Hi, we need our own digital servo to tilt the swashplate on our 250- and 450-class RC helicopters. Pilots want it quick and tight, and we'd sell it as a spare too. Plan on 10,000 a year, built for us under contract at no more than $28 each, tested and boxed.

It has to drop into frames that are already out there: an opening of 23.4 x 12.4 mm, and two 2 mm holes 28 mm apart. The output is the usual 25-tooth spline, 4.9 mm across, with an M2.5 screw. The horn takes M2 link balls at 12.5 and 15 mm from the axis. It plugs into the receiver with a three-way JR plug and lives on 6.0 to 8.4 V. There's 22 mm of room below the mounting face and 36 mm for the whole height, horn and screw included. Keep it under 25 g. At 8.4 V I want 0.39 N·m at stall, for a few seconds, and 0.13 N·m for a whole flight, which is about 0.85 kg at the outer hole. It should turn 60° in 0.05 s unloaded at 8.4 V, and in 0.06 s at 6.0 V. Give it at least 60° each way, and don't let it wreck itself if someone forces it further. No more than half a degree of slop at the horn. It works from -20 to +60 °C in grit and vibration, but needn't be waterproof.

The maker is a general small-mechanisms house. It stamps, die-casts, turns, mills, grinds, hardens, plates and anodises, moulds plastics, rubber and metal powder, and fills circuit boards; springs, bearings, motors and screws come from catalogues. Its finest gear hob is module 0.3, and it can't grind bores under 3 mm.

The designer's answer:

## What the swashplate asks of the output

Stall puts 0.39 / 0.015 = 26 N on a link at the outer hole, and 31 N at the inner one. In flight it is 0.13 / 0.015 = 8.7 N. The unloaded speed is 60 / 0.05 = 1,200°/s, or 200 rpm.

The frame leaves a body of 23 x 12 mm, with 0.2 mm of air a side. That width limits the motor to about 10 mm and the gears to less than 10 mm.

## Motor and ratio

A 10 x 12 coreless motor gives 4 mN·m at stall and 49,000 rpm free at 8.4 V. At 90% a mesh, four meshes pass on 66%. Torque then needs at least 0.39 / (0.004 x 0.66) = 148:1, and speed allows at most 49,000 / 200 = 245:1 at 8.4 V and 35,000 / 167 = 210:1 at 6.0 V, before the start is counted. I take 9:42, 12:43, 11:44 and 10:30, which makes 201:1.

| Choice | Taken | Alternative | Why it loses |
|---|---|---|---|
| Motor | brushed coreless | brushless | six transistors for four, and rotor sensing; the $28 decides |
| Train | four meshes | three | they pass on 73% and need 134:1; the last, at module 0.3, gives 3:1, so the others need 6.7:1 each: 60 teeth to a 9-tooth pinion, 12 mm at module 0.2, in a 9.8 mm room |
| Gear axes | two pins beside the output | one gear free on the output axis | a 12-tooth module 0.2 pinion has a 2.1 mm root, so it can't run round the 2.5 mm shaft; on a pin there, it costs the shaft its lower bearing |
| Angle sensor | potentiometer on the output | sensor on the third gear | the last mesh's 0.25° of play goes unseen |
| Case | milled aluminium | moulded nylon | 1.3 W through a 0.95 mm wall round the motor adds about 11 K |
| | | die-cast aluminium | every seat still needs milling, and casting alloys anodise poorly |

The 1.3 W is the coil at the flight torque: 0.99 of 4 mN·m takes 0.62 A, through 3.4 Ω.

## Four meshes in 23 mm

The axes stand in line: output at x = -6, middle pin at 0, end pin at 5.6, motor at 5.2. With a radius of 4.9 mm for the gears at each end, the train takes 21.4 mm. That leaves end walls of 0.6 and 1.0 mm.

The first and third gears share the middle pin. The end pin is only 0.4 mm off the motor's axis, so it can't pass down through the deck. It stands on a 0.6 mm bridge above the motor pinion, in a boss that gives it a 0.9 mm seat.

The third wheel's tips run 4.61 mm from the middle pin. That sets the output shaft's neck to 2.5 mm, with 0.14 mm between them.

## Loads down the train

- **Output mesh:** 0.39 / 0.0045 = 87 N, so module 0.3 and a 2.3 mm face. I estimate 560 MPa with all of it on one tooth tip.
- **Third gear on its pin:** both tooth forces push the same way, 87 + 32 = 119 N. Over a 1.23 x 3.85 bore that is 25 MPa, hardened steel on hardened steel.
- **Middle pin:** about 80 N goes into the cover. Bending is 80 x 1.65 / 0.17 = 780 MPa, about half the yield of a 60 HRC dowel.
- **Motor mesh:** 4 mN·m at 0.92 mm is 4.4 N, or 4.4 / (0.2 x 1.9 x 0.4) = 29 MPa in the acetal wheel. Acetal yields near 65 MPa at 20 °C but at about half that hot, so a hot stall is to be tested.
- **Upper bearing:** 67 N from the gear and 43 N from a link at the inner hole, level with the arm, 110 N together. A ball above the arm adds to that. It is near the static rating of a 5 x 8 x 2 bearing, so it must be summed with the ball's height and the bought bearing's rating, and a wider one drawn if that falls short.

## Stopping before the sensor does

A tab under the output gear meets two lugs on the middle case at ±90°. The potentiometer has 220°, so the lugs act first. At stall the tab presses with 0.39 / 0.00335 = 116 N. It reaches 3.96 mm at its corners, inside the wheel's 4.0 mm root radius, so the hob passes it.

## Heat and the case

The motor is glued into a 10.1 mm cradle in the middle case. Five grooves, 0.5 mm deep, add over a third to that part's outer surface. If they followed the outline, they would leave 0.05 mm over the screw holes, so they cut across the corners and bare the screws. Beside the motor they leave 0.45 mm of wall.

## What each piece is made of

| Piece | Material | Process | What that asks |
|---|---|---|---|
| Middle case, two covers | 6061-T6, anodised | milled | spigot, bearing and pin seats in one clamping |
| Motor pinion | brass C360 | turned from drawn pinion wire | one section throughout |
| First pinion, second and third gears | 16MnCr5 | metal injection moulded, reamed, case-hardened | 0.03 mm backlash for scatter |
| First wheel | acetal | moulded round its pinion | a collar to grip |
| Output gear and shaft | 16MnCr5 | metal injection moulded, hobbed, hardened, ground | stock on journals and flat |
| Horn | PA6-GF30 | injection moulded | 1° draft |
| Grommet | NBR | compression moulded | side core for the lead |
| Board | FR4, four layers | etched, reflowed | parts on both faces |
| Two insulating films | PET, one under the board and one over it | die-cut | flat outlines |

Cost shapes the gears. A hob can't cut a pinion that stands against a larger wheel, and module 0.2 is below the maker's hobs. Cut gears would mean new tools and two pieces to join; moulding gives wheel and pinion in one shot. Only the output wheel is hobbed, because its play reaches the horn undivided; it gets 0.02 mm of backlash.

Bearings, dowels, motor, potentiometer, screws and plug are catalogue parts.

## Board and wires

The board is 19.7 x 10 mm and lies under motor and potentiometer, in a pocket of the middle case. The motor's two tags solder straight into it, both off to one side, so it fits one way round. Three thin wires coil in the potentiometer's bay, long enough for the board to stand outside with the motor on it. The flat lead leaves through a grommet in the bottom cover's end wall.

## Assembly and service

1. Press the lower bearing and pins into the deck; screw the potentiometer under it.
2. Solder the lead, with grommet and plug on it, and the potentiometer's wires to the board; press the pinion onto the motor. Push motor and board in from below, with glue on the motor. The pocket clocks both; then solder the tags.
3. Drop in the first gear, second gear, washer, third gear and output gear.
4. Lower the top cover, with its bearing, over pins and spigot.
5. Seat the grommet, close the bottom cover, and drive four M1.4 x 20 screws from below.
6. Fit the horn.

With the horn and four screws off, the gears lift out. The motor doesn't: it goes with the middle case.

## Against the brief

- **Interfaces:** met: 2 mm mounting holes 28 mm apart, 25-tooth 4.9 mm spline with M2.5 screw, M2 link holes at 12.5 and 15 mm, three-way JR plug.
- **Frame opening:** to be tested. The body has 0.2 mm a side, but the grommet stands 2.8 mm out of the end, so the servo must go in tilted.
- **Height:** met as drawn; 19.9 of 22 mm below the mounting face, 32.75 of 36 mm over the horn screw.
- **Mass:** not shown. My 20 g, of 25, is for the short motor; 2.1 mm more adds 4.5 x 2.1 / 12 = 0.8 g, and the taller case its share. All of it must be summed again.
- **Stall torque:** to be tested. The motor suffices down to 49% train efficiency. If the meshes do reach 90%, full voltage gives 0.53 N·m, a third over the loads above.
- **Stall for seconds:** missed. The coil takes 8.4 x 2.5 = 21 W and there is no fuse, so firmware must cut a stall to a quarter duty within a second. That leaves 0.53 / 4 = 0.13 N·m at best. The motor must become a longer one with a heavier coil, for which 22 - 19.9 = 2.1 mm is free below the mounting face, and firmware must hold a stall at 0.39 N·m, as at full voltage the longer coil heats just as fast. Whether that coil bears 0.39 N·m for a few seconds has to be worked out and tested; it adds mass and cost.
- **Flight torque:** to be tested for coil heat.
- **Speed:** missed from rest. Steady running gives 0.041 s at 8.4 V and 0.057 s at 6.0 V, but the rotor's 9 g·mm² or so adds 9 x 10⁻⁹ x 5,130 / 0.004 = 0.012 s. The ratio must drop to about 165:1, which heats the coil more, or the new motor be wound faster. To be tested with the start included.
- **Travel:** met, ±90° between stops for the ±60° asked.
- **Forced further:** to be tested. The stops act before the potentiometer's own end, but how hard a push they and the gears survive is open.
- **Slop:** missed. The flanks give 0.43° and the third gear's play on its pin 0.34°; I estimate 0.9° for all the gears. The output shaft slides into its bearings with 0.01 mm of play, which at the wheel's 4.5 mm radius adds 0.13°, so it comes to 1.0° in all. Reamed bores and moulded teeth are the price of the cost aim. The sensor sits on the output, so it sees this play. Before release the gears' play must be halved in all but the acetal wheel's mesh, which needs its 0.05 mm to swell and gives only 0.02°: (0.9 - 0.02) / 2 + 0.02 = 0.46°. That takes bores honed outside after hardening, and gears picked by measured size to suit each case's centres. With the shaft's 0.13° that still makes 0.59°, so the shaft must lose its play in the bearings too. A fit that does this and still lets the top cover lift off has to be worked out, and the bearings' own play counted in. All of it adds cost, and as 0.46° rests on my estimate, slop and free running have to be measured, cold and warm.
- **Temperature:** the gears keep clearance at nominal size. At -20 °C the case closes on the output mesh by 0.003 mm, of 0.027 now and 0.014 with the play halved. The seats' position tolerance can take another 0.02 mm, so the output mesh too needs gears picked to its centres. Electronics, at 6.0 and 8.4 V, and grease are to be tested.
- **Grit and vibration:** to be tested. A lip clears the shaft by 0.15 mm and covers the upper bearing's balls.
- **Cost:** not costed; it must be priced against the $28, changes included, before release. Moulded gears, the brushed motor and catalogue parts serve it; three milled case parts work against it.

The model that follows still has the short motor, the 201:1 train, and the full play in its gears and round its output shaft. These changes hold up its release: please order no series until they are drawn in and tested.

design.py (build123d, millimetres) builds the pieces and their assembly, and ends with product, the parts list, where each made piece names the folder of its shop programs. Its other words: bodies: what moves as one, the first standing still; joins: how the copies of a body hold; joints: a tree, each at 0 in the pose drawn; stops: copies that meet at the end of a range; couples: gears, screws, belts and cables; cables: drawn only; order: each copy with the way it comes from, and how far; show: about six seconds of the product at work; part_of: the larger machine; in_place: wound, tied or threaded where it sits; yearly: how many are made in a year; spec: the ratings, loads, sizes and flows of such a product; drives: what moves each axis; tools: tool points with their payload; tolerances: datums, sizes and fits that matter, by piece. Part 1 of 2:

FILE: design.py
"""A coreless motor drives the splined output through four spur meshes, 201:1. The compound gears run on two fixed pins
the first and third on the middle pin, the second on the end pin, which stands on a bridge above the motor pinion.
Heights are measured from the base, and the three case parts share that origin."""
import math
from collections import namedtuple

from build123d import *


# Case
LENGTH, WIDTH = 23, 12
CORNER = 0.7  # chamfer of the upright corners
LOW_SEAM, HIGH_SEAM, ROOF = 3.4, 18.4, 26.4
EDGE_BREAK, NARROW_LEAD_IN, LEAD_IN, WIDE_LEAD_IN = 0.1, 0.15, 0.2, 0.3
SPIGOT_PLAY, PILOT_PLAY, LIP_PLAY = 0.01, 0.02, 0.05  # a side, of the top cover, the potentiometer and the bottom cover
GROOVES, GROOVE_PITCH, GROOVE_WIDTH, GROOVE_DEPTH = 5, 2.3, 1.2, 0.5
GROOVE_CORNER = 3  # the grooves cut across each corner, behind the screw
GROOVE_LEVELS = [(LOW_SEAM + HIGH_SEAM) / 2 + GROOVE_PITCH * (k - (GROOVES - 1) / 2) for k in range(GROOVES)]
TAB_SPAN, TAB_UNDER, TAB_TOP, TAB_RADIUS = 32.4, 19.9, 21.8, 1.2
TAB_HOLE_SPAN, TAB_HOLE = 28, 2  # micro servo mounting pattern
COVER_RADIUS, BRIGHT_EDGE, END_ROUND = 1, 0.35, 2
BOSS_D, BOSS_TOP = 10, 27.9
# Roof facets: x and y of a point on the upper edge, the edge's angle in plan, the slope
SIDE_FACET = (9.5, 3.8, 10, 45)
CORNER_FACET = (9.5, 3.8, 35, 45)
BRIGHT_FACET = (9.5, 3.5, 10, 30)

# Screws: M1.4 miniature pan heads
SCREW_D, SCREW_PITCH, SCREW_HOLE = 1.4, 0.3, 1.5
SCREW_HEAD_D, SCREW_HEAD_H = 2, 0.5  # JCIS 10-70 type 1
SCREW_CORE = SCREW_D - SCREW_PITCH
CASE_SCREW_LENGTH, POT_SCREW_LENGTH = 20, 3
SCREW_X, SCREW_Y = 10.2, 4.7
CASE_SCREWS = [(sx * SCREW_X, sy * SCREW_Y) for sx in (-1, 1) for sy in (-1, 1)]
HEAD_NOTCH_R, HEAD_NOTCH_DEPTH = 1.3, 0.8
COVER_THREAD, COVER_DRILLED = 3, 3.8

# Gear train
Mesh = namedtuple("Mesh", "module pinion wheel centres backlash")
END_CENTRES, MOULDED_BACKLASH = 5.6, 0.03
MESH_1 = Mesh(0.2, 9, 42, 5.2, 0.05)  # with room for the acetal to swell when warm
MESH_2 = Mesh(0.2, 12, 43, END_CENTRES, MOULDED_BACKLASH)
MESH_3 = Mesh(0.2, 11, 44, END_CENTRES, MOULDED_BACKLASH)
MESH_4 = Mesh(0.3, 10, 30, 6, 0.02)  # its wheel is hobbed
PRESSURE_ANGLE = 20
PINION_SHIFT, ADDENDUM, DEDENDUM, ROOT_ROUND = 0.4, 0.9, 1.25, 0.3  # in modules
OUTPUT_X = -6
MIDDLE_X = OUTPUT_X + MESH_4.centres
END_X = MIDDLE_X + END_CENTRES
MOTOR_X = MIDDLE_X + MESH_1.centres

# Gear stack, from the deck up: each gear rests on a boss or a washer, and has its float above it
DECK, BRIDGE_UNDER, BRIDGE = 16.2, 18.5, 19.1
WHEEL_GAP, MIDDLE_FLOAT, END_FLOAT = 0.15, 0.2, 0.15
FIRST_GEAR_Z, FIRST_WHEEL_FACE, FIRST_PINION_LENGTH = 17.1, 1.9, 3.25
FIRST_DISH = FIRST_GEAR_Z - DECK - WHEEL_GAP  # the wheel hangs so far down round its boss
KEY_COLLAR_D, KEY_COLLAR_T = 3.6, 0.4  # on the first pinion: it keys the moulded wheel on
SECOND_GEAR_Z, SECOND_WHEEL_FACE, SECOND_GEAR_HEIGHT = 19.7, 0.9, 2.3
SECOND_DISH, DISH_ROOM = SECOND_GEAR_Z - BRIDGE - WHEEL_GAP, 0.4
WASHER_BORE, WASHER_D, WASHER_T = 1.3, 2.5, 0.1
THIRD_GEAR_Z, THIRD_WHEEL_FACE, THIRD_GEAR_HEIGHT = FIRST_GEAR_Z + FIRST_PINION_LENGTH + WASHER_T, 1.3, 4.05
OUTPUT_GEAR_Z, OUTPUT_FACE = THIRD_GEAR_Z + THIRD_WHEEL_FACE + MIDDLE_FLOAT + WHEEL_GAP, 2.3
LOW_CEILING = SECOND_GEAR_Z + SECOND_GEAR_HEIGHT + END_FLOAT
HIGH_CEILING = THIRD_GEAR_Z + THIRD_GEAR_HEIGHT + MIDDLE_FLOAT
GEAR_ROOM_R, FIRST_WHEEL_ROOM_R, THIRD_PINION_ROOM_R, GEAR_ROOM_FILLET = 4.9, 4.55, 2.4, 1
SPIGOT_GAP = 4  # between its two round ends

# Gear pins: m6 dowels, pressed into a seat of their nominal size in the deck, a push fit in the top cover
Pin = namedtuple("Pin", "x d length foot boss_d boss_top ceiling")
PIN_PRESS, RUNNING_PLAY, PIN_END_GAP = 0.01, 0.02, 0.1
MIDDLE_PIN = Pin(MIDDLE_X, 1.2 + PIN_PRESS, 10, 16, 2.4, FIRST_GEAR_Z, HIGH_CEILING)
END_PIN = Pin(END_X, 1 + PIN_PRESS, 5, 18.8, 2, SECOND_GEAR_Z, LOW_CEILING)
PINS = (MIDDLE_PIN, END_PIN)

# Bearings: bore, outside, width
UPPER_BEARING, UPPER_BEARING_Z = (5, 8, 2), 25.4  # MR85
LOWER_BEARING, LOWER_BEARING_Z = (2, 5, 2), 14.1  # MR52
UPPER_LIP_D, LOWER_LIP_D, LOWER_ENTRY_D, BEARING_PRESS = 6.8, 4.2, 5.4, 0.01
DUST_LIP_D, DUST_LIP_GAP = 5.3, 0.15  # the boss closes over the balls, clear of the inner ring
UPPER_SEAT_D, LOWER_SEAT_D = UPPER_BEARING[1] - BEARING_PRESS, LOWER_BEARING[1] - BEARING_PRESS
UPPER_JOURNAL_D, LOWER_JOURNAL_D = UPPER_BEARING[0] - 0.01, LOWER_BEARING[0] - 0.01  # they slide into the inner rings by hand
UPPER_BEARING_TOP, LOWER_BEARING_TOP = UPPER_BEARING_Z + UPPER_BEARING[2], LOWER_BEARING_Z + LOWER_BEARING[2]

# Output shaft
SPLINE_TEETH, SPLINE_D, SPLINE_ROOT_D = 25, 4.9, 4.4  # 25T servo spline
SPLINE_FOOT, SPLINE_TOP = 27.9, 31.3
SHAFT_FOOT, NECK_D, SHOULDER_D, SHAFT_END_PLAY = 10.1, 2.5, 5.8, 0.15
SHOULDER_Z = UPPER_BEARING_Z - SHAFT_END_PLAY
FLAT_TOP, FLAT_OFFSET = 13.5, 0.6
STOP_TAB_WIDTH, STOP_TAB_REACH, STOP_TAB_HEIGHT, TRAVEL = 1.4, 3.9, 2.7, 90
STOP_LUG_TOP, STOP_LUG_INSIDE, STOP_LUG_OUTSIDE = 21, 2.8, 4.8
THIRD_WHEEL_ROOM_R = 4.8
HORN_SCREW_D, HORN_SCREW_PITCH, HORN_SCREW_LENGTH = 2.5, 0.45, 5
SHAFT_THREAD, SHAFT_CORED = 5.1, 6.2

# Horn
HORN_HUB_D, HORN_FOOT, HORN_TOP = 8.2, 28.2, 32.4
ARM_UNDER, ARM_TOP, ARM_TIP_R, CROWN_BLEND = 29.7, 31.7, 2.6, 0.8
LINK_HOLES, LINK_HOLE_D = (12.5, 15), 1.6  # for M2 link balls
HORN_RECESS_D, HORN_SCREW_SEAT, HORN_EDGE, DRAFT = 6.4, 31.9, 0.2, 1
HORN_SCREW_HEAD_D, HORN_SCREW_HEAD_H = 4.1, 0.85
SPLINE_GRIP, HORN_SCREW_HOLE = 0.02, 2.7  # the socket is so much tight a side
HORN_ANGLE = -6.5 * 360 / SPLINE_TEETH  # the tooth nearest to square with the case

# Motor
MOTOR_D, MOTOR_LENGTH, MOTOR_Z, MOTOR_GLUE_GAP = 10, 12, 3.7, 0.1
MOTOR_TOP = MOTOR_Z + MOTOR_LENGTH
PINION_ROOM_D, MOTOR_BUSH_H, MOTOR_SHAFT_D = 3, 0.5, 0.8
MOTOR_BUSH_D = PINION_ROOM_D - 0.01  # it centres the motor, and so sets the first mesh
MOTOR_PINION_Z, MOTOR_PINION_FACE, PINION_PRESS = DECK + WHEEL_GAP, 2, 0.01
MOTOR_TAG_D, MOTOR_TAG_LENGTH = 0.6, 1.6
MOTOR_TAGS = [(MOTOR_X + 2.8, side * 1.9) for side in (1, -1)]  # both to one side, so the board takes the motor one way round only

# Potentiometer and its bay
POT_SEAT, POT_D, POT_HEIGHT, POT_EAR_T, POT_EAR_R, POT_PILOT_H = 12.4, 6.6, 2.8, 0.8, 1.2, 0.8
POT_ROTOR_D, POT_TAG_D, POT_TAG_LENGTH = 3, 0.4, 1
POT_BORE_GRIP, POT_FLAT_GRIP, POT_FLOAT = 0.01, 0.02, 0.2  # the rotor grips the shaft, and follows its end play
POT_SCREWS = [(OUTPUT_X + 3.2, side * 3.2) for side in (1, -1)]
POT_TAGS = [(OUTPUT_X + step, 2.5) for step in (-1.3, 0, 1.3)]
DECK_THREAD, DECK_DRILLED = 2.7, 3.2
BAY_FROM, BAY_TO, BAY_WIDTH, BAY_CORNER, BAY_RADIUS = -10.3, -0.8, 9.6, 2.5, 2.2

# Lower seam and board: each outline lies so far inside the rebate of the bottom cover
REBATE_LENGTH, REBATE_WIDTH, REBATE_CORNER, REBATE_RADIUS = 21.6, 11, 3.1, 1.2
POCKET_INSIDE, BOARD_INSIDE, WELL_INSIDE, FILM_INSIDE = 0.4, 0.5, 0.9, 1.2
LIP_FOOT, LIP_RELIEF = 2.7, (-13.2, 10.6)  # the relief for the grommet: its centre and diameter
WELL_FLOOR, FILM_T = 0.7, 0.1
BOARD_Z, BOARD_T, BOARD_END, BOARD_FLOAT = 2.6, 0.8, -9.4, 0.15
BOARD_TOP, LEDGE = BOARD_Z + BOARD_T, BOARD_Z - BOARD_FLOAT
POCKET_TOP, INSULATOR_END = BOARD_TOP + FILM_T, -1.5
LEAD_PADS = [(-7.9, side * 1.7) for side in (1, 0, -1)]  # signal, plus, ground
POT_PADS = [(-3.8 + step, 3.5) for step in (-1.4, 0, 1.4)]  # +3V3, wiper, ground
LEAD_PAD_HOLE, POT_PAD_HOLE, MOTOR_PAD_HOLE = 0.7, 0.5, 0.8

# Grommet and lead
WIRE_D, LEAD_Z = 1.2, 2.2
GROMMET_FLANGE = (0.9, 5.7, 3.4)  # length, width, height
GROMMET_NOSE, GROMMET_TIP = 1.9, (4.4, 2.2)
GROMMET_NECK = ((LENGTH - REBATE_LENGTH) / 2, 4.6, 2 * (LOW_SEAM - LEAD_Z))
COLLAR_FLOOR = HEAD_NOTCH_DEPTH + WELL_FLOOR  # the cover keeps its whole floor over the screw heads
GROMMET_COLLAR = (1.1, 6.2, LOW_SEAM - COLLAR_FLOOR)  # it catches beside the notch
GROMMET_TONGUE = (GROMMET_COLLAR[0], 4.2, LOW_SEAM - WELL_FLOOR)  # it catches under the notch
GROMMET_SQUEEZE = 0.25  # the closed case presses the neck onto the lead by so much
COLLAR_ROOM, COLLAR_ROOM_RADIUS, TONGUE_ROOM_WIDTH = (2, 7.2), 0.8, 5.2
COIL_Y, COIL_Z, COIL_R, COIL_START, COIL_PITCH = -15.1, 3.3, 2.7, 5.8, 3.6

# Plug: JR pattern, three sockets at 2.54 pitch for 0.64 square pins
PLUG_PITCH, PLUG_LENGTH, PLUG_WIDTH, PLUG_HEIGHT = 2.54, 13, 7.1, 2.5
PLUG_COLLAR, PLUG_WINDOW, PLUG_LATCH_END, PLUG_MOUTH = (2.8, 7.7), (5.1, 6.3), 10.2, 1
PLUG_CAVITY, PLUG_FRONT_WALL, PLUG_KEY = 1.5, 0.4, 0.5
PLUG_AT, PLUG_ANGLE = (-26.8, -18.1, 0), 4.5

UP = (Align.CENTER, Align.CENTER, Align.MIN)


def level(z):
    return Plane.XY.offset(z)


def polar(radius, angle):
    return radius * math.cos(angle), radius * math.sin(angle)


# ---------------------------------------------------------------- outlines
def octagon(length, width, corner, radius=0):
    with BuildSketch() as outline:
        Rectangle(length, width)
        chamfer(outline.vertices(), corner)
        if radius:
            fillet(outline.vertices(), radius)
    return outline.sketch


def case_outline():
    return octagon(LENGTH, WIDTH, CORNER)


def groove_floor():
    return octagon(LENGTH - 2 * GROOVE_DEPTH, WIDTH - 2 * GROOVE_DEPTH, GROOVE_CORNER)


def rebate_outline(inside=0, radius=REBATE_RADIUS):
    return octagon(REBATE_LENGTH - 2 * inside, REBATE_WIDTH - 2 * inside, REBATE_CORNER - inside * (2 - math.sqrt(2)), radius)


def bay_outline():
    with BuildSketch() as outline:
        with Locations(((BAY_FROM + BAY_TO) / 2, 0)):
            Rectangle(BAY_TO - BAY_FROM, BAY_WIDTH)
        chamfer(outline.vertices().group_by(Axis.X)[0], BAY_CORNER)
        fillet(outline.vertices(), BAY_RADIUS)
    return outline.sketch


def gear_room(play=0):
    """The room for the gears in the top cover; less its play, the spigot of the middle case."""
    with BuildSketch() as outline:
        with Locations(((OUTPUT_X + END_X) / 2, 0)):
            SlotCenterToCenter(END_X - OUTPUT_X, 2 * (GEAR_ROOM_R - play))
    return outline.sketch


def output_room():
    with BuildSketch() as outline:
        with Locations((OUTPUT_X, 0)):
            Circle(GEAR_ROOM_R)
        with Locations(((OUTPUT_X + MIDDLE_X) / 2, 0)):
            SlotCenterToCenter(MIDDLE_X - OUTPUT_X, 2 * THIRD_PINION_ROOM_R)
        fillet(outline.vertices().filter_by_position(Axis.X, OUTPUT_X + 1, MIDDLE_X - 1), GEAR_ROOM_FILLET)
    return outline.sketch


def stop_lugs():
    with BuildSketch() as outline:
        with Locations((OUTPUT_X + STOP_TAB_WIDTH / 2, 0)):
            Rectangle(MIDDLE_X - SPIGOT_GAP / 2 - OUTPUT_X - STOP_TAB_WIDTH / 2, 2 * STOP_LUG_OUTSIDE, align=(Align.MIN, Align.CENTER))
        Rectangle(LENGTH, 2 * STOP_LUG_INSIDE, mode=Mode.SUBTRACT)
        with Locations((MIDDLE_X, 0)):
            Circle(THIRD_WHEEL_ROOM_R, mode=Mode.SUBTRACT)
    return outline.sketch


def collar_room(width=COLLAR_ROOM[1]):
    with BuildSketch() as outline:
        with Locations((-LENGTH / 2 + GROMMET_NECK[0] + COLLAR_ROOM[0] / 2, 0)):
            RectangleRounded(COLLAR_ROOM[0], width, COLLAR_ROOM_RADIUS)
    return outline.sketch


def head_notches():
    with BuildSketch() as outline:
        for x, y in CASE_SCREWS:
            with Locations((x + math.copysign(HEAD_NOTCH_R, x), y + math.copysign(HEAD_NOTCH_R, y))):
                RectangleRounded(4 * HEAD_NOTCH_R, 4 * HEAD_NOTCH_R, HEAD_NOTCH_R)
    return outline.sketch


def facet_plane(facet, side):
    x, y, plan, slope = facet
    across, rise = math.sin(math.radians(slope)), math.cos(math.radians(slope))
    along_x, along_y = math.sin(math.radians(plan)), side * math.cos(math.radians(plan))
    return Plane((x, side * y, ROOF), z_dir=(across * along_x, across * along_y, rise))


def involute(angle):
    return math.tan(angle) - angle


def tip_radius(module, teeth, shift):
    return module * (teeth / 2 + ADDENDUM + shift)


def involute_teeth(module, teeth, shift, backlash, phase):
    """A spur gear's outline: involute flanks, radial under the base circle, and fully rounded roots."""
    pressure = math.radians(PRESSURE_ANGLE)
    base, root, tip = module * teeth / 2 * math.cos(pressure), module * (teeth / 2 - DEDENDUM + shift), tip_radius(module, teeth, shift)
    foot = root + ROOT_ROUND * module
    at_base = (math.pi / 2 + 2 * shift * math.tan(pressure) - backlash / module) / teeth + involute(pressure)
    flank = [(r, at_base - involute(math.acos(min(base / r, 1)))) for r in (foot + (tip - foot) * k / 5 for k in range(6))]
    pitch, edges = 2 * math.pi / teeth, []
    for middle in (pitch * (k + phase) for k in range(teeth)):
        rising, falling = ([Vector(polar(r, middle + side * half)) for r, half in flank] for side in (-1, 1))
        edges += [Edge.make_spline(rising), Edge.make_three_point_arc(rising[-1], polar(tip, middle), falling[-1]), Edge.make_spline(falling),
                  Edge.make_three_point_arc(falling[0], polar(root, middle + pitch / 2), polar(foot, middle + pitch - flank[0][1]))]
    with BuildSketch() as outline:
        make_face(edges)
    return outline.sketch


def wheel_shift(mesh):
    """The shift at which the wheel meets its pinion at the mesh's centres."""
    pressure, teeth = math.radians(PRESSURE_ANGLE), mesh.pinion + mesh.wheel
    working = math.acos(mesh.module * teeth / 2 * math.cos(pressure) / mesh.centres)
    return (involute(working) - involute(pressure)) * teeth / (2 * math.tan(pressure)) - PINION_SHIFT


def pinion_teeth(mesh):
    return involute_teeth(mesh.module, mesh.pinion, PINION_SHIFT, 0, 0.5)


def wheel_teeth(mesh):
    return involute_teeth(mesh.module, mesh.wheel, wheel_shift(mesh), mesh.backlash, 0)


def spline_outline(grip=0, phase=0):
    tip, root = SPLINE_D / 2 - grip, SPLINE_ROOT_D / 2 - grip
    tooth = ((root, -0.4), (tip, -0.12), (tip, 0.12), (root, 0.4))
    with BuildSketch() as outline:
        Polygon(*[polar(r, 2 * math.pi * (k + phase + part) / SPLINE_TEETH) for k in range(SPLINE_TEETH) for r, part in tooth], align=None)
    return outline.sketch


def d_outline(diameter, flat):
    with BuildSketch() as outline:
        Circle(diameter / 2)
        split(bisect_by=Plane.YZ.offset(flat), keep=Keep.BOTTOM)
    return outline.sketch


def tapped_hole(thread, drilled):
    """A blind M1.4 hole along +z, with the drill's core beyond the thread."""
    with BuildPart() as hole:
        Cylinder(SCREW_D / 2, thread, align=UP)
        Cylinder(SCREW_CORE / 2, drilled, align=UP)
    return hole.part


def round_edge(part, z, diameter):
    """The circular edges of that diameter at that height."""
    return part.edges().filter_by(GeomType.CIRCLE).filter_by_position(Axis.Z, z - 0.001, z + 0.001).filter_by(lambda e: abs(2 * e.radius - diameter) < 0.001)


# ---------------------------------------------------------------- case
def make_bottom_cover():
    with BuildPart() as cover:
        extrude(case_outline(), LOW_SEAM)
        chamfer(cover.edges().group_by(Axis.Z)[0], LEAD_IN)
        # Rebate for the lip of the middle case, whose floor is the ledge under the board; well for the board's parts
        extrude(level(LEDGE) * rebate_outline(), LOW_SEAM, mode=Mode.SUBTRACT)
        chamfer(cover.faces().sort_by(Axis.Z)[-1].inner_wires()[0].edges(), NARROW_LEAD_IN)
        extrude(level(WELL_FLOOR) * rebate_outline(WELL_INSIDE), LOW_SEAM, mode=Mode.SUBTRACT)
        # Notch for the grommet's neck, and room for its collar and tongue
        _, neck_width, neck_height = GROMMET_NECK
        with Locations((-LENGTH / 2, 0, LOW_SEAM - neck_height)):
            Box(2 * COLLAR_ROOM[0], neck_width, LOW_SEAM, align=UP, mode=Mode.SUBTRACT)
        extrude(level(COLLAR_FLOOR) * collar_room(), LOW_SEAM, mode=Mode.SUBTRACT)
        extrude(level(WELL_FLOOR) * collar_room(TONGUE_ROOM_WIDTH), LOW_SEAM, mode=Mode.SUBTRACT)
        # Screw holes, and the corner notches for the heads
        extrude(head_notches(), HEAD_NOTCH_DEPTH, mode=Mode.SUBTRACT)
        with Locations(CASE_SCREWS):
            Hole(SCREW_HOLE / 2)
    return cover.part


def make_middle_case():
    with BuildPart() as case:
        extrude(level(LOW_SEAM) * case_outline(), HIGH_SEAM - LOW_SEAM)
        chamfer(case.edges().group_by(Axis.Z)[0], EDGE_BREAK)
        # Cooling grooves
        for z in GROOVE_LEVELS:
            with BuildSketch(level(z)):
                Rectangle(2 * LENGTH, 2 * WIDTH)
                add(groove_floor(), mode=Mode.SUBTRACT)
            extrude(amount=GROOVE_WIDTH / 2, both=True, mode=Mode.SUBTRACT)
        # Spigot for the top cover: two round ends, one with the stop lugs on it
        with BuildSketch(level(HIGH_SEAM)):
            add(gear_room(SPIGOT_PLAY))
            with Locations((MIDDLE_X, 0)):
                Rectangle(SPIGOT_GAP, WIDTH, mode=Mode.SUBTRACT)
        extrude(amount=BRIDGE - HIGH_SEAM)
        extrude(level(BRIDGE) * stop_lugs(), STOP_LUG_TOP - BRIDGE)
        # From above: seat of the lower bearing, room for the first wheel, and a boss for each pin
        with Locations((OUTPUT_X, 0, BRIDGE)):
            CounterBoreHole(LOWER_LIP_D / 2, LOWER_SEAT_D / 2, BRIDGE - LOWER_BEARING_Z)
            Hole(LOWER_ENTRY_D / 2, BRIDGE - DECK)
        chamfer(round_edge(case, DECK, LOWER_SEAT_D), EDGE_BREAK)
        with Locations((MIDDLE_X, 0, DECK)):
            Cylinder(FIRST_WHEEL_ROOM_R, BRIDGE - DECK, align=UP, mode=Mode.SUBTRACT)
        for pin in PINS:
            with Locations((pin.x, 0, pin.foot)):
                Cylinder(pin.boss_d / 2, pin.boss_top - pin.foot, align=UP)
                Cylinder((pin.d - PIN_PRESS) / 2, pin.boss_top - pin.foot, align=UP, mode=Mode.SUBTRACT)
            chamfer(round_edge(case, pin.boss_top, pin.d - PIN_PRESS), EDGE_BREAK)
        # From below: a lip that enters the bottom cover, and inside it the pocket that clocks the board and the motor
        extrude(level(LIP_FOOT) * rebate_outline(LIP_PLAY), LOW_SEAM - LIP_FOOT)
        extrude(rebate_outline(POCKET_INSIDE), POCKET_TOP, mode=Mode.SUBTRACT)
        chamfer(case.faces().sort_by(Axis.Z)[0].inner_wires()[0].edges(), NARROW_LEAD_IN)
        with Locations((LIP_RELIEF[0], 0)):
            Cylinder(LIP_RELIEF[1] / 2, LOW_SEAM, align=UP, mode=Mode.SUBTRACT)
        # Potentiometer bay, motor cradle, and room for the pinion under the bridge
        extrude(bay_outline(), POT_SEAT, mode=Mode.SUBTRACT)
        with Locations((MOTOR_X, 0)):
            Cylinder((MOTOR_D + MOTOR_GLUE_GAP) / 2, MOTOR_TOP, align=UP, mode=Mode.SUBTRACT)
            Cylinder(PINION_ROOM_D / 2, BRIDGE_UNDER, align=UP, mode=Mode.SUBTRACT)
        chamfer(round_edge(case, MOTOR_TOP, PINION_ROOM_D), EDGE_BREAK)
        with Locations([(x, y, POT_SEAT) for x, y in POT_SCREWS]):
            add(tapped_hole(DECK_THREAD, DECK_DRILLED), mode=Mode.SUBTRACT)
        with Locations(CASE_SCREWS):
            Hole(SCREW_HOLE / 2)
    return case.part


def make_top_cover():
    with BuildPart() as cover:
        # Gear housing: bright edge, rounded motor end, faceted roof
        with BuildSketch(level(TAB_TOP)):
            RectangleRounded(LENGTH, WIDTH, COVER_RADIUS)
        extrude(amount=ROOF - TAB_TOP)
        chamfer(cover.edges().group_by(Axis.Z)[-1], BRIGHT_EDGE)
        with BuildSketch(Plane.XZ):
            with Locations((LENGTH / 2 - END_ROUND, ROOF - END_ROUND)):
                Rectangle(2 * END_ROUND, 2 * END_ROUND, align=Align.MIN)
                Circle(END_ROUND, mode=Mode.SUBTRACT)
        extrude(amount=WIDTH, both=True, mode=Mode.SUBTRACT)
        for facet in (SIDE_FACET, CORNER_FACET, BRIGHT_FACET):
            for side in (1, -1):
                split(bisect_by=facet_plane(facet, side), keep=Keep.BOTTOM)
        # Bearing boss
        with BuildSketch(level(ROOF)):
            with Locations((OUTPUT_X, 0)):
                Circle(BOSS_D / 2)
        extrude(amount=BOSS_TOP - ROOF)
        chamfer(cover.edges().group_by(Axis.Z)[-1], BRIGHT_EDGE)
        # Mounting tabs and skirt
        with BuildSketch(level(TAB_UNDER)):
            RectangleRounded(TAB_SPAN, WIDTH, TAB_RADIUS)
            with GridLocations(TAB_HOLE_SPAN, 0, 2, 1):
                Circle(TAB_HOLE / 2, mode=Mode.SUBTRACT)
        extrude(amount=TAB_TOP - TAB_UNDER)
        extrude(level(HIGH_SEAM) * case_outline(), TAB_UNDER - HIGH_SEAM)
        chamfer(cover.edges().group_by(Axis.Z)[0], EDGE_BREAK)
        # Gear rooms, seats of the upper bearing and of the pins, threads
        extrude(gear_room(), LOW_CEILING, mode=Mode.SUBTRACT)
        chamfer(cover.faces().sort_by(Axis.Z)[0].inner_wires()[0].edges(), WIDE_LEAD_IN)
        extrude(level(LOW_CEILING) * output_room(), HIGH_CEILING - LOW_CEILING, mode=Mode.SUBTRACT)
        with Locations((OUTPUT_X, 0)):
            Cylinder(UPPER_SEAT_D / 2, UPPER_BEARING_TOP, align=UP, mode=Mode.SUBTRACT)
            Cylinder(UPPER_LIP_D / 2, UPPER_BEARING_TOP + DUST_LIP_GAP, align=UP, mode=Mode.SUBTRACT)
            Hole(DUST_LIP_D / 2)
        chamfer(round_edge(cover, HIGH_CEILING, UPPER_SEAT_D), WIDE_LEAD_IN)
        for pin in PINS:
            with Locations((pin.x, 0)):
                Cylinder(pin.d / 2, pin.foot + pin.length + PIN_END_GAP, align=UP, mode=Mode.SUBTRACT)
            chamfer(round_edge(cover, pin.ceiling, pin.d), LEAD_IN)
        with Locations([(x, y, HIGH_SEAM) for x, y in CASE_SCREWS]):
            add(tapped_hole(COVER_THREAD, COVER_DRILLED), mode=Mode.SUBTRACT)
    return cover.part


# ---------------------------------------------------------------- gears
# The shop's hobs begin at module 0.3, so the motor pinion is cut from drawn pinion wire, and the compound gears are metal injection moulded
def make_motor_pinion():
    with BuildPart() as pinion:
        extrude(pinion_teeth(MESH_1), MOTOR_PINION_FACE)
        Hole((MOTOR_SHAFT_D - PINION_PRESS) / 2)
    return pinion.part


# The shop grinds no bore under 3, so these are reamed before their thin case is hardened, and not honed after it
def running_bore(pin, length, stock):
    """The bore by which a gear runs on its pin, with a lead-in at z = 0; stock is left for the reamer."""
    radius = (pin.d + RUNNING_PLAY) / 2 - stock
    with BuildPart() as bore:
        Cylinder(radius, length, align=UP)
        Cone(radius + LEAD_IN + stock, radius, LEAD_IN + stock, align=UP)
    return bore.part


def make_first_pinion(stock=0):
    with BuildPart() as pinion:
        Cylinder(KEY_COLLAR_D / 2, KEY_COLLAR_T, align=UP)
        extrude(level(KEY_COLLAR_T) * pinion_teeth(MESH_2), FIRST_PINION_LENGTH - KEY_COLLAR_T)
        add(running_bore(MIDDLE_PIN, FIRST_PINION_LENGTH, stock), mode=Mode.SUBTRACT)
    return pinion.part


def make_first_wheel(insert=True):
    """The composite gear's acetal wheel, moulded round the collar and the teeth of its steel pinion, whose origin it shares."""
    with BuildPart() as wheel:
        extrude(level(-FIRST_DISH) * wheel_teeth(MESH_1), FIRST_WHEEL_FACE)
        with Locations((0, 0, -FIRST_DISH)):
            Cylinder((MIDDLE_PIN.boss_d + DISH_ROOM) / 2, FIRST_DISH, align=UP, mode=Mode.SUBTRACT)
        if insert:
            Cylinder(KEY_COLLAR_D / 2, KEY_COLLAR_T, align=UP, mode=Mode.SUBTRACT)
            extrude(pinion_teeth(MESH_2), FIRST_PINION_LENGTH, mode=Mode.SUBTRACT)
    return wheel.part


def compound_gear(wheel_mesh, wheel_face, pinion_mesh, height, pin, stock, dish=0):
    """Wheel and pinion in one piece. Its origin lies in the face that it rests on; a dished wheel hangs below that, round the pin's boss."""
    with BuildPart() as gear:
        extrude(level(-dish) * wheel_teeth(wheel_mesh), wheel_face)
        extrude(level(wheel_face - dish) * pinion_teeth(pinion_mesh), height - wheel_face + dish)
        if dish:
            with Locations((0, 0, -dish)):
                Cylinder((pin.boss_d + DISH_ROOM) / 2, dish, align=UP, mode=Mode.SUBTRACT)
        add(running_bore(pin, height, stock), mode=Mode.SUBTRACT)
    return gear.part


def make_second_gear(stock=0):
    return compound_gear(MESH_2, SECOND_WHEEL_FACE, MESH_3, SECOND_GEAR_HEIGHT, END_PIN, stock, SECOND_DISH)


def make_third_gear(stock=0):
    return compound_gear(MESH_3, THIRD_WHEEL_FACE, MESH_4, THIRD_GEAR_HEIGHT, MIDDLE_PIN, stock)


def make_output_gear(stock=0, cut=True):
    """Gear, stop tab, both journals and the spline in one piece. Its blank has neither teeth nor thread, and stock for grinding on journals and flat."""
    lower, upper, flat = LOWER_JOURNAL_D / 2 + stock, UPPER_JOURNAL_D / 2 + stock, FLAT_OFFSET + stock
    with BuildPart() as gear:
        with BuildSketch(Plane.XZ):
            Polygon((0, SHAFT_FOOT), (lower - LEAD_IN, SHAFT_FOOT), (lower, SHAFT_FOOT + LEAD_IN), (lower, LOWER_BEARING_TOP), (NECK_D / 2, LOWER_BEARING_TOP),
                    (NECK_D / 2, OUTPUT_GEAR_Z), (SHOULDER_D / 2, OUTPUT_GEAR_Z), (SHOULDER_D / 2, SHOULDER_Z), (upper, SHOULDER_Z),
                    (upper, SPLINE_FOOT - LEAD_IN), (SPLINE_D / 2, SPLINE_FOOT), (0, SPLINE_FOOT), align=None)
        revolve(axis=Axis.Z)
        with BuildSketch(level(OUTPUT_GEAR_Z)):
            if cut:
                add(wheel_teeth(MESH_4))
            else:
                Circle(tip_radius(MESH_4.module, MESH_4.wheel, wheel_shift(MESH_4)))
        extrude(amount=OUTPUT_FACE)
        extrude(level(SPLINE_FOOT) * spline_outline(), SPLINE_TOP - SPLINE_FOOT)
        with Locations((0, 0, OUTPUT_GEAR_Z)):
            Box(STOP_TAB_REACH, STOP_TAB_WIDTH, STOP_TAB_HEIGHT, align=(Align.MAX, Align.CENTER, Align.MAX))
        # Flat that turns the potentiometer, with a ramp that leads it in
        with BuildSketch(Plane.XZ):
            Polygon((flat - LEAD_IN, SHAFT_FOOT), (NECK_D, SHAFT_FOOT), (NECK_D, FLAT_TOP), (flat, FLAT_TOP), (flat, SHAFT_FOOT + 2 * LEAD_IN), align=None)
        extrude(amount=NECK_D, both=True, mode=Mode.SUBTRACT)
        with Locations((0, 0, SPLINE_TOP)):
            Hole((HORN_SCREW_D - HORN_SCREW_PITCH) / 2 - stock, SHAFT_CORED)
            if cut:
                Hole(HORN_SCREW_D / 2, SHAFT_THREAD)
    return gear.part


# ---------------------------------------------------------------- horn, grommet, board, film
def make_horn():
    hub, reach = HORN_HUB_D / 2, LINK_HOLES[-1]
    tangent = math.acos((hub - ARM_TIP_R) / reach)
    (root_x, root_y), (tip_x, tip_y) = polar(hub, tangent), polar(ARM_TIP_R, tangent)
    with BuildPart() as horn:
        with BuildSketch(level(ARM_UNDER)):
            with BuildLine():
                ThreePointArc((root_x, root_y), (-hub, 0), (root_x, -root_y))
                Line((root_x, -root_y), (reach + tip_x, -tip_y))
                ThreePointArc((reach + tip_x, -tip_y), (reach + ARM_TIP_R, 0), (reach + tip_x, tip_y))
                Line((reach + tip_x, tip_y), (root_x, root_y))
            make_face()
        extrude(amount=HORN_TOP - ARM_UNDER, taper=DRAFT)
        # The crown round the screw head blends down into the arm
        with BuildSketch(Plane.XZ) as blend:
            Polygon((0, HORN_TOP), (hub, HORN_TOP), (hub + CROWN_BLEND, ARM_TOP), (2 * reach, ARM_TOP), (2 * reach, 2 * HORN_TOP), (0, 2 * HORN_TOP), align=None)
            fillet(blend.vertices().filter_by_position(Axis.X, hub + CROWN_BLEND / 2, reach), CROWN_BLEND)
        revolve(axis=Axis.Z, mode=Mode.SUBTRACT)
        fillet(horn.edges().filter_by(lambda edge: edge.bounding_box().min.Z > ARM_TOP - HORN_EDGE and not (edge.geom_type == GeomType.CIRCLE and edge.radius > hub + HORN_EDGE)), HORN_EDGE)
        # Hub under the arm, and the recess for the screw head
        with Locations((0, 0, HORN_FOOT)):
            Cone(hub - (ARM_UNDER - HORN_FOOT) * math.tan(math.radians(DRAFT)), hub, ARM_UNDER - HORN_FOOT, align=UP)
        with Locations((0, 0, HORN_SCREW_SEAT)):
            Cone(HORN_RECESS_D / 2 - HORN_EDGE, HORN_RECESS_D / 2, HORN_TOP - HORN_SCREW_SEAT, align=UP, mode=Mode.SUBTRACT)
        fillet(round_edge(horn, HORN_SCREW_SEAT, HORN_RECESS_D - 2 * HORN_EDGE) + round_edge(horn, HORN_TOP, HORN_RECESS_D), 1.5 * HORN_EDGE)
        # Socket, a push fit on the 25T servo spline, with its lead-in
        extrude(level(HORN_FOOT) * spline_outline(SPLINE_GRIP, 0.5), SPLINE_TOP - HORN_FOOT, mode=Mode.SUBTRACT)
        with Locations((0, 0, HORN_FOOT)):
            Cone(SPLINE_D / 2 + LEAD_IN, SPLINE_D / 2 - 2 * LEAD_IN, 3 * LEAD_IN, align=UP, mode=Mode.SUBTRACT)
        with Locations((0, 0, HORN_TOP)):
            Hole(HORN_SCREW_HOLE / 2)
        with Locations([(x, 0, ARM_TOP) for x in LINK_HOLES]):
            Hole(LINK_HOLE_D / 2)
    return horn.part


def lead_channel():
    with BuildSketch(Plane.YZ) as outline:
        SlotOverall(3 * WIRE_D, WIRE_D)
    return outline.sketch


def make_grommet():
    """Its origin lies on the lead's axis, in the outer face of the case."""
    with BuildPart() as grommet:
        with BuildSketch(Plane.YZ):
            RectangleRounded(*GROMMET_FLANGE[1:], 0.3)
        extrude(amount=-GROMMET_FLANGE[0])
        for x, size in ((GROMMET_FLANGE[0], GROMMET_FLANGE[1:]), (GROMMET_FLANGE[0] + GROMMET_NOSE, GROMMET_TIP)):
            with BuildSketch(Plane.YZ.offset(-x)):
                RectangleRounded(*size, 0.3)
        loft()
        with BuildSketch(Plane.YZ):
            Rectangle(GROMMET_NECK[1] + GROMMET_SQUEEZE, GROMMET_NECK[2] + GROMMET_SQUEEZE)
        extrude(amount=GROMMET_NECK[0])
        with Locations((GROMMET_NECK[0], 0, LOW_SEAM - LEAD_Z)):
            for catch in (GROMMET_COLLAR, GROMMET_TONGUE):
                Box(*catch, align=(Align.MIN, Align.CENTER, Align.MAX))
        extrude(lead_channel(), WIDTH, both=True, mode=Mode.SUBTRACT)
    return grommet.part


def board_outline(end=BOARD_END):
    with BuildSketch() as outline:
        add(rebate_outline(BOARD_INSIDE))
        split(bisect_by=Plane.YZ.offset(end), keep=Keep.TOP)
    return outline.sketch


def make_control_board():
    with BuildPart() as board:
        extrude(board_outline(), BOARD_T)
        for pads, diameter in ((LEAD_PADS, LEAD_PAD_HOLE), (POT_PADS, POT_PAD_HOLE), (MOTOR_TAGS, MOTOR_PAD_HOLE)):
            with Locations(pads):
                Hole(diameter / 2)
    return board.part


def make_insulating_film():
    with BuildPart() as film:
        extrude(rebate_outline(FILM_INSIDE), FILM_T)
    return film.part


def make_motor_insulator():
    """It covers the board wherever the motor or the case lies over it."""
    with BuildPart() as insulator:
        extrude(board_outline(INSULATOR_END), FILM_T)
        with Locations(MOTOR_TAGS):
            Hole(MOTOR_PAD_HOLE / 2)
    return insulator.part


# ---------------------------------------------------------------- bought parts
def make_motor():
    """Can, end cap, bushes, inner magnet and solder tags."""
    r, shaft = MOTOR_D / 2, MOTOR_SHAFT_D / 2 + 0.02
    with BuildPart() as motor:
        with BuildSketch(Plane.XZ):
            Polygon((0, 0), (r, 0), (r, MOTOR_LENGTH - 0.3), (r - 0.3, MOTOR_LENGTH), (MOTOR_BUSH_D / 2, MOTOR_LENGTH),
                    (MOTOR_BUSH_D / 2, MOTOR_LENGTH + MOTOR_BUSH_H), (shaft, MOTOR_LENGTH + MOTOR_BUSH_H), (shaft, 3.2), (3.6, 3.2),
                    (3.6, MOTOR_LENGTH - 0.8), (r - 0.6, MOTOR_LENGTH - 0.8), (r - 0.6, 1.2), (0, 1.2), align=None)
        revolve(axis=Axis.Z)
        chamfer(round_edge(motor, MOTOR_LENGTH + MOTOR_BUSH_H, MOTOR_BUSH_D), EDGE_BREAK)
        with Locations([(x - MOTOR_X, y, -MOTOR_TAG_LENGTH) for x, y in MOTOR_TAGS]):
            Cylinder(MOTOR_TAG_D / 2, MOTOR_TAG_LENGTH, align=UP)
    return motor.part


def make_motor_rotor():
    """Shaft, commutator disc and the ironless coil."""
    shaft, tip = MOTOR_SHAFT_D / 2, MOTOR_PINION_Z + MOTOR_PINION_FACE - MOTOR_Z
    with BuildPart() as rotor:
        with BuildSketch(Plane.XZ):
            Polygon((0, 1.25), (shaft, 1.25), (shaft, 2.2), (4.25, 2.2), (4.25, MOTOR_LENGTH - 1.2), (3.75, MOTOR_LENGTH - 1.2),
                    (3.75, 3.1), (shaft, 3.1), (shaft, tip - 0.1), (shaft - 0.1, tip), (0, tip), align=None)
        revolve(axis=Axis.Z)
    return rotor.part


def make_potentiometer():
    """Its origin lies in the face that bears on the deck."""
    ears = [(x - OUTPUT_X, y) for x, y in POT_SCREWS]
    with BuildPart() as pot:
        with BuildSketch():
            for ear in ears:
                SlotCenterPoint((ear[0] / 2, ear[1] / 2), ear, 2 * POT_EAR_R)
            with Locations(ears):
                Circle(SCREW_HOLE / 2, mode=Mode.SUBTRACT)
        extrude(amount=-POT_EAR_T)
        with Locations((0, 0, -POT_HEIGHT)):
            Cylinder(POT_D / 2, POT_HEIGHT, align=UP)
        Cylinder(LOWER_LIP_D / 2 - PILOT_PLAY, POT_PILOT_H, align=UP)
        with Locations([(x - OUTPUT_X, y, -POT_HEIGHT - POT_TAG_LENGTH) for x, y in POT_TAGS]):
            Cylinder(POT_TAG_D / 2, POT_TAG_LENGTH, align=UP)
        Hole(POT_ROTOR_D / 2 + 0.03)
        with Locations((0, 0, (POT_FLOAT - POT_HEIGHT) / 2)):
            Cylinder(POT_D / 2 - 0.5, 0.9 + POT_FLOAT, mode=Mode.SUBTRACT)
    return pot.part


def make_potentiometer_rotor():
    with BuildPart() as rotor:
        with Locations((0, 0, -POT_HEIGHT)):
            Cylinder(POT_ROTOR_D / 2, POT_HEIGHT + POT_PILOT_H, align=UP)
        with Locations((0, 0, -POT_HEIGHT / 2)):
            Cylinder(POT_D / 2 - 0.7, 0.8)
        extrude(d_outline(LOWER_JOURNAL_D - POT_BORE_GRIP, FLAT_OFFSET - POT_FLAT_GRIP), POT_HEIGHT, both=True, mode=Mode.SUBTRACT)
        chamfer(rotor.faces().sort_by(Axis.Z)[-1].inner_wires()[0].edges(), LEAD_IN)
    return rotor.part


def bearing_ring(bearing, outer):
    bore, outside, width = bearing
    wall = (outside - bore) / 6
    inner_r, outer_r = (bore / 2 + wall + 0.05, outside / 2) if outer else (bore / 2, bore / 2 + wall)
    with BuildPart() as ring:
        Cylinder(outer_r, width, align=UP)
        Hole(inner_r)
        chamfer(ring.edges().filter_by(GeomType.CIRCLE), 0.1)
        if outer:  # the balls and their cage lie back from both faces
            with Locations((0, 0, 0), (0, 0, width)):
                Cylinder(outer_r - wall, 0.5, mode=Mode.SUBTRACT)
    return ring.part


def make_upper_bearing_outer():
    return bearing_ring(UPPER_BEARING, True)


def make_upper_bearing_inner():
    return bearing_ring(UPPER_BEARING, False)


def make_lower_bearing_outer():
    return bearing_ring(LOWER_BEARING, True)


def make_lower_bearing_inner():
    return bearing_ring(LOWER_BEARING, False)


def gear_pin(pin):
    with BuildPart() as dowel:
        Cylinder(pin.d / 2, pin.length, align=UP)
        chamfer(dowel.edges().filter_by(GeomType.CIRCLE), pin.d / 10)
    return dowel.part


def make_middle_pin():
    return gear_pin(MIDDLE_PIN)


def make_end_pin():
    return gear_pin(END_PIN)


def make_thrust_washer():
    with BuildPart() as washer:
        Cylinder(WASHER_D / 2, WASHER_T, align=UP)
        Hole(WASHER_BORE / 2)
    return washer.part


def miniature_screw(length):
    with BuildPart() as screw:
        Cylinder(SCREW_HEAD_D / 2, SCREW_HEAD_H, align=UP)
        fillet(screw.edges().group_by(Axis.Z)[-1], 0.2)
        with BuildSketch(level(SCREW_HEAD_H)):
            Rectangle(1.4, 0.3)
            Rectangle(0.3, 1.4)
        extrude(amount=-0.5, mode=Mode.SUBTRACT)
        with Locations((0, 0, -length)):
            Cylinder(SCREW_D / 2, length, align=UP)
        chamfer(screw.edges().group_by(Axis.Z)[0], SCREW_PITCH / 2)
    return screw.part


def make_case_screw():
    return miniature_screw(CASE_SCREW_LENGTH)


def make_potentiometer_screw():
    return miniature_screw(POT_SCREW_LENGTH)


def make_horn_screw():
    """Low button head."""
    shank, head, height, rim, crown, key = HORN_SCREW_D / 2, HORN_SCREW_HEAD_D / 2, HORN_SCREW_HEAD_H, 0.2, 0.95, 1.5
    with BuildPart() as screw:
        with BuildSketch(Plane.XZ):
            with BuildLine():
                Polyline((crown, height), (0, height), (0, -HORN_SCREW_LENGTH), (shank - 0.3, -HORN_SCREW_LENGTH),
                         (shank, 0.3 - HORN_SCREW_LENGTH), (shank, 0), (head, 0), (head, rim))
                RadiusArc((head, rim), (crown, height), -head)
            make_face()
        revolve(axis=Axis.Z)
        with BuildSketch(level(height)):
            RegularPolygon(key / 2, 6, major_radius=False)
        extrude(amount=-height, mode=Mode.SUBTRACT)
    return screw.part


def make_plug_housing():
    """It lies on z = 0, its mouths in the face x = 0."""
    ways = [k * PLUG_PITCH for k in (-1, 0, 1)]
    middle, roof = PLUG_HEIGHT / 2, (PLUG_HEIGHT + PLUG_CAVITY) / 2
    with BuildPart() as housing:
        Box(PLUG_LENGTH, PLUG_WIDTH, PLUG_HEIGHT, align=(Align.MIN, Align.CENTER, Align.MIN))
        chamfer(housing.edges().filter_by(Axis.X).group_by(Axis.Z)[0], PLUG_KEY)
        with Locations((PLUG_LENGTH, 0)):
            Box(*PLUG_COLLAR, PLUG_HEIGHT, align=(Align.MAX, Align.CENTER, Align.MIN))
        for start, size in ((0, PLUG_MOUTH), (PLUG_FRONT_WALL, PLUG_CAVITY)):
            with BuildSketch(Plane.YZ.offset(start)):
                with Locations([(y, middle) for y in ways]):
                    Rectangle(size, size)
            extrude(amount=PLUG_LENGTH, mode=Mode.SUBTRACT)
        chamfer([edge for mouth in housing.faces().sort_by(Axis.X)[0].inner_wires() for edge in mouth.edges()], LEAD_IN)
        # Window over the contacts, and the slits that free three latches
        with BuildSketch(level(roof - 0.1)):
            with Locations((sum(PLUG_WINDOW) / 2, 0)):
                Rectangle(PLUG_WINDOW[1] - PLUG_WINDOW[0], 2 * PLUG_WIDTH)
            with Locations([((PLUG_WINDOW[0] + PLUG_LATCH_END) / 2, k * PLUG_PITCH) for k in (-1.5, -0.5, 0.5, 1.5)]):
                SlotOverall(PLUG_LATCH_END - PLUG_WINDOW[0], PLUG_PITCH - PLUG_CAVITY - 0.3)
        extrude(amount=PLUG_HEIGHT, mode=Mode.SUBTRACT)
    return housing.part


def make_plug_contact():
    """Box socket, and the ears that the latch holds."""
    box = PLUG_CAVITY - 0.04
    with BuildPart() as contact:
        with BuildSketch(Plane.YZ.offset(PLUG_FRONT_WALL)):
            Rectangle(box, box)
            Rectangle(0.64, 0.64, mode=Mode.SUBTRACT)
        extrude(amount=PLUG_LATCH_END - PLUG_FRONT_WALL)
        with Locations([(sum(PLUG_WINDOW) / 2, side * 0.45, box / 2) for side in (1, -1)]):
            Box(PLUG_WINDOW[1] - PLUG_WINDOW[0] - 0.1, 0.4, 0.35, align=UP)
    return contact.part


# ---------------------------------------------------------------- wiring
PLUG_PLACE = Location(PLUG_AT, (0, 0, PLUG_ANGLE))

def lead_course():
    """Stations of the flat lead outside the case: the middle wire's centre, and the way across to the white wire."""
    upright, flat, leaning = (0, 0, 1), (0, 1, 0), (0, 0.5, 1)
    course = [((-14.6, 0, LEAD_Z), flat), ((-17.4, -2.2, 2), (-0.4, 0.2, 1)), ((-15.6, -5.6, 1.9), upright), ((-10.6, -8.5, 1.9), upright),
              ((-4.4, -11.3, 2.1), upright), ((1, -13.8, 3.1), upright), ((7, -14.6, 3.3), leaning), ((10, -14.8, 3.7), leaning)]
    # Folded back twice, into a hank
    course += [((11.3, -15.8, 3.9), leaning), ((10, -16.6, 3.5), leaning), ((6, -16, 3.2), upright), ((0, -16, 3.1), upright), ((-3.5, -16.6, 3.1), leaning),
               ((-7, -16.8, 3.3), leaning), ((-10.4, -16.2, 3.4), leaning), ((-11.4, -15.2, 3.4), leaning), ((-10, -14.9, 2.9), leaning),
               ((-4, -15.2, 2.7), upright), ((3, -15, 3.2), upright), ((6.4, -15.2, 2), (-1, 0, 1))]
    # Wound round the hank, a lead's width a turn
    for quarter in range(9):
        y, z = polar(COIL_R, math.radians(180 - 90 * quarter))
        course.append(((COIL_START - quarter * COIL_PITCH / 4, COIL_Y + y, COIL_Z + z), (-1, 0, 0)))
    # The last turn opens out, and passes under the fold to the plug
    course += [((-2.2, -15.6, 5.8), (-1, -0.4, -0.2)), ((-4.3, -13.6, 4.8), (-0.5, -1, -0.3)), ((-6.4, -13.6, 2.2), (0, -1, 0)), ((-8.2, -15, 0.7), (0.3, -1, 0)), ((-11, -16.6, 0.9), (0.3, -1, 0))]
    return [(Vector(at), Vector(across).normalized()) for at, across in course]


def cable(diameter, colour, points, first, last):
    ways = [Vector(first), *((b - a).normalized() for a, b in zip(points, points[2:])), Vector(last)]
    return {"d": diameter, "finish": colour + " plastic", "through": [["case", list(at), list(way)] for at, way in zip(points, ways)]}


def lead_wire(colour, side, pad):
    under_board = BOARD_Z - WIRE_D / 2
    inside = [Vector(*pad, under_board), Vector(-LENGTH / 2 + 1, side * WIRE_D, LEAD_Z), Vector(-LENGTH / 2 - 1, side * WIRE_D, LEAD_Z)]
    outside = [at + across * side * WIRE_D for at, across in lead_course()]
    in_plug = [(PLUG_PLACE * Pos(x, -side * PLUG_PITCH, PLUG_HEIGHT / 2)).position for x in (PLUG_LENGTH + 0.5, PLUG_LENGTH - 1, PLUG_LATCH_END)]
    return cable(WIRE_D, colour, inside + outside + in_plug, (-1, 0, 0), in_plug[-1] - in_plug[0])


def potentiometer_wire(colour, tag, pad):
    """It lies coiled in the bay, long enough for the board to stand outside the case with the motor on it."""
    radius, turn_y, pitch, quarters = 1.5, -2.4, 0.65, 6
    high = POT_SEAT - POT_HEIGHT - POT_TAG_LENGTH + 0.2
    low = high - 2 * radius
    stations = [((*tag, high), (0, -1, 0))]
    for quarter in range(quarters + 1):
        up, out = polar(1, math.radians(90 * quarter))
        stations.append(((tag[0] + quarter * pitch / 4, turn_y - radius * out, low + radius * (1 + up)), (0, -up, -out)))
    stations += [((tag[0] + quarters * pitch / 4, turn_y + radius / 2, low), (0, 1, 0)), ((pad[0], pad[1] - radius, low), (0, 1, 0)),
                 ((*pad, low - radius), (0, 0, -1)), ((*pad, BOARD_TOP), (0, 0, -1))]
    return {"d": 0.5, "finish": colour + " plastic", "through": [["case", list(at), list(way)] for at, way in stations]}


if __name__ == "__main__":
    from_below = Rotation(180, 0, 0)
    case_screw, pot_screw, contact = make_case_screw(), make_potentiometer_screw(), make_plug_contact()
    assembly = Compound(children=[
        Location() * make_middle_case(),  # Middle case-1
        Location() * make_top_cover(),  # Top cover-1
        Location() * make_bottom_cover(),  # Bottom cover-1
        *[Location((x, y, HEAD_NOTCH_DEPTH)) * from_below * case_screw for x, y in CASE_SCREWS],  # Case screw
        Location((MOTOR_X, 0, MOTOR_Z)) * make_motor(),  # Motor-1
        Location((MOTOR_X, 0, MOTOR_Z)) * make_motor_rotor(),  # Motor rotor-1
        Location((MOTOR_X, 0, MOTOR_PINION_Z), (0, 0, 180)) * make_motor_pinion(),  # Motor pinion-1
        Location((MIDDLE_X, 0, MIDDLE_PIN.foot)) * make_middle_pin(),  # Middle pin-1
        Location((END_X, 0, END_PIN.foot)) * make_end_pin(),  # End pin-1
        Location((MIDDLE_X, 0, THIRD_GEAR_Z - WASHER_T)) * make_thrust_washer(),  # Thrust washer-1
        Location((MIDDLE_X, 0, FIRST_GEAR_Z)) * make_first_pinion(),  # First pinion-1
        Location((MIDDLE_X, 0, FIRST_GEAR_Z)) * make_first_wheel(),  # First wheel-1
        Location((END_X, 0, SECOND_GEAR_Z), (0, 0, 180)) * make_second_gear(),  # Second gear-1
        Location((MIDDLE_X, 0, THIRD_GEAR_Z)) * make_third_gear(),  # Third gear-1
        Location((OUTPUT_X, 0, 0)) * make_output_gear(),  # Output gear-1
        Location((OUTPUT_X, 0, LOWER_BEARING_Z)) * make_lower_bearing_outer(),  # Lower bearing outer-1
        Location((OUTPUT_X, 0, LOWER_BEARING_Z)) * make_lower_bearing_inner(),  # Lower bearing inner-1
        Location((OUTPUT_X, 0, UPPER_BEARING_Z)) * make_upper_bearing_outer(),  # Upper bearing outer-1
        Location((OUTPUT_X, 0, UPPER_BEARING_Z)) * make_upper_bearing_inner(),  # Upper bearing inner-1
        Location((OUTPUT_X, 0, POT_SEAT)) * make_potentiometer(),  # Potentiometer-1
        Location((OUTPUT_X, 0, POT_SEAT)) * make_potentiometer_rotor(),  # Potentiometer rotor-1
        *[Location((x, y, POT_SEAT - POT_EAR_T)) * from_below * pot_screw for x, y in POT_SCREWS],  # Potentiometer screw
        Location((0, 0, BOARD_Z)) * make_control_board(),  # Control board-1
        Location((0, 0, BOARD_TOP)) * make_motor_insulator(),  # Motor insulator-1
        Location((0, 0, WELL_FLOOR)) * make_insulating_film(),  # Insulating film-1
        Location((-LENGTH / 2, 0, LEAD_Z)) * make_grommet(),  # Grommet-1
        Location((OUTPUT_X, 0, 0), (0, 0, HORN_ANGLE)) * make_horn(),  # Horn-1
        Location((OUTPUT_X, 0, HORN_SCREW_SEAT)) * make_horn_screw(),  # Horn screw-1
        PLUG_PLACE * make_plug_housing(),  # Plug housing-1
        *[PLUG_PLACE * Location((0, k * PLUG_PITCH, PLUG_HEIGHT / 2)) * contact for k in (-1, 0, 1)],  # Plug contact
    ])


def made(folder, material, finish):
    return {"folder": folder, "material": material, "finish": finish}


def bought_screw(length):
    return {"bought": f"miniature pan head screw M1.4x{length}, JCIS 10-70 type 1, cross recess, thread lock patch", "material": "bolt steel 23MnB4", "finish": "blackened steel",
            "threads": [{"male": True, "d": SCREW_D, "pitch": SCREW_PITCH, "from": [0, 0, 0], "to": [0, 0, -length]}]}


def bought_pin(pin):
    return {"bought": f"hardened and ground dowel pin {pin.d - PIN_PRESS:g} m6 x {pin.length}, 60 HRC, length 0/-0.1", "material": "bearing steel 100Cr6", "finish": "steel"}


def hinge(name, x, z):
    return {"name": name, "type": "hinge", "on": "case", "moves": name, "at": [x, 0, z], "axis": [0, 0, 1]}


def couple(follows, drive, mesh, between):
    return {"follows": follows, "drive": drive, "ratio": -mesh.wheel / mesh.pinion, "between": between}


def seat(x, z, size="H7"):
    return {"at": [x, 0, z], "size": size, "position": 0.02, "ra": 0.8}


def pin_seat(pin, z, diameter, size):
    return {**seat(pin.x, z, size), "d": round(diameter, 2)}


def plane(x, y, z):
    return {"at": [x, y, z], "place": 0.02}


def register(radius, size):
    """The two round ends by which the spigot locates the top cover."""
    z = (HIGH_SEAM + WIDE_LEAD_IN + BRIDGE) / 2
    return [{"at": [x, 0, z], "size": size, "position": 0.02} for x in (OUTPUT_X - radius, END_X + radius)]


def seam_walls(inside, z):
    """The two sides and the motor end of the lip, of its pocket or of the rebate."""
    return [plane(REBATE_LENGTH / 2 - inside, 0, z), *[plane(MIDDLE_X, side * (REBATE_WIDTH / 2 - inside), z) for side in (1, -1)]]


def gear_limits(pin, height):
    return {"general": "ISO 2768-fH", "datums": [[pin.d / 2 + WIDE_LEAD_IN, 0, 0], [0, 0, height / 2]],
            "features": [{"at": [0, 0, height / 2], "size": [-0.008, 0.008], "ra": 0.8}, {"at": [pin.d / 2 + LEAD_IN, 0, height], "place": 0.04}]}


def put(copies, side, travel):
    return {"put": copies, "from": [0, 0, side], "travel": travel}


ALLOY, GEAR_STEEL = "aluminium 6061-T6", "case-hardening steel 16MnCr5"
RED_ANODISED, BLACK_ANODISED = "#9c1236 anodised aluminium", "#18181a anodised aluminium"
STALL_TORQUE, SPEED = 0.39, 1200  # N m and degrees a second, at 8.4 V; it bears a stall for seconds only
WORKING_TORQUE = 0.13
MOTOR = "coreless DC motor 10 x 12, 8.4 V, 49000 rpm, stall 4 mNm at 2.5 A"  # wound for the rated speed at 6.0 V
POTENTIOMETER = "servo potentiometer 5 kOhm linear, 220 degrees, push-fit D-bored rotor"
PLUG = "JR servo connector, DC power and signal plug, 3 gilt crimp sockets at 2.54, 3 A"
ABOVE, BELOW = 1, -1
SPIGOT, SPIGOT_ROOM = register(GEAR_ROOM_R - SPIGOT_PLAY, "h7"), register(GEAR_ROOM_R, "H7")
LINK_POINT = Vector(OUTPUT_X, 0, ARM_TOP) + Vector(polar(LINK_HOLES[-1], math.radians(HORN_ANGLE)))

product = {
    "name": "Digital helicopter servo",
    "yearly": 10000,
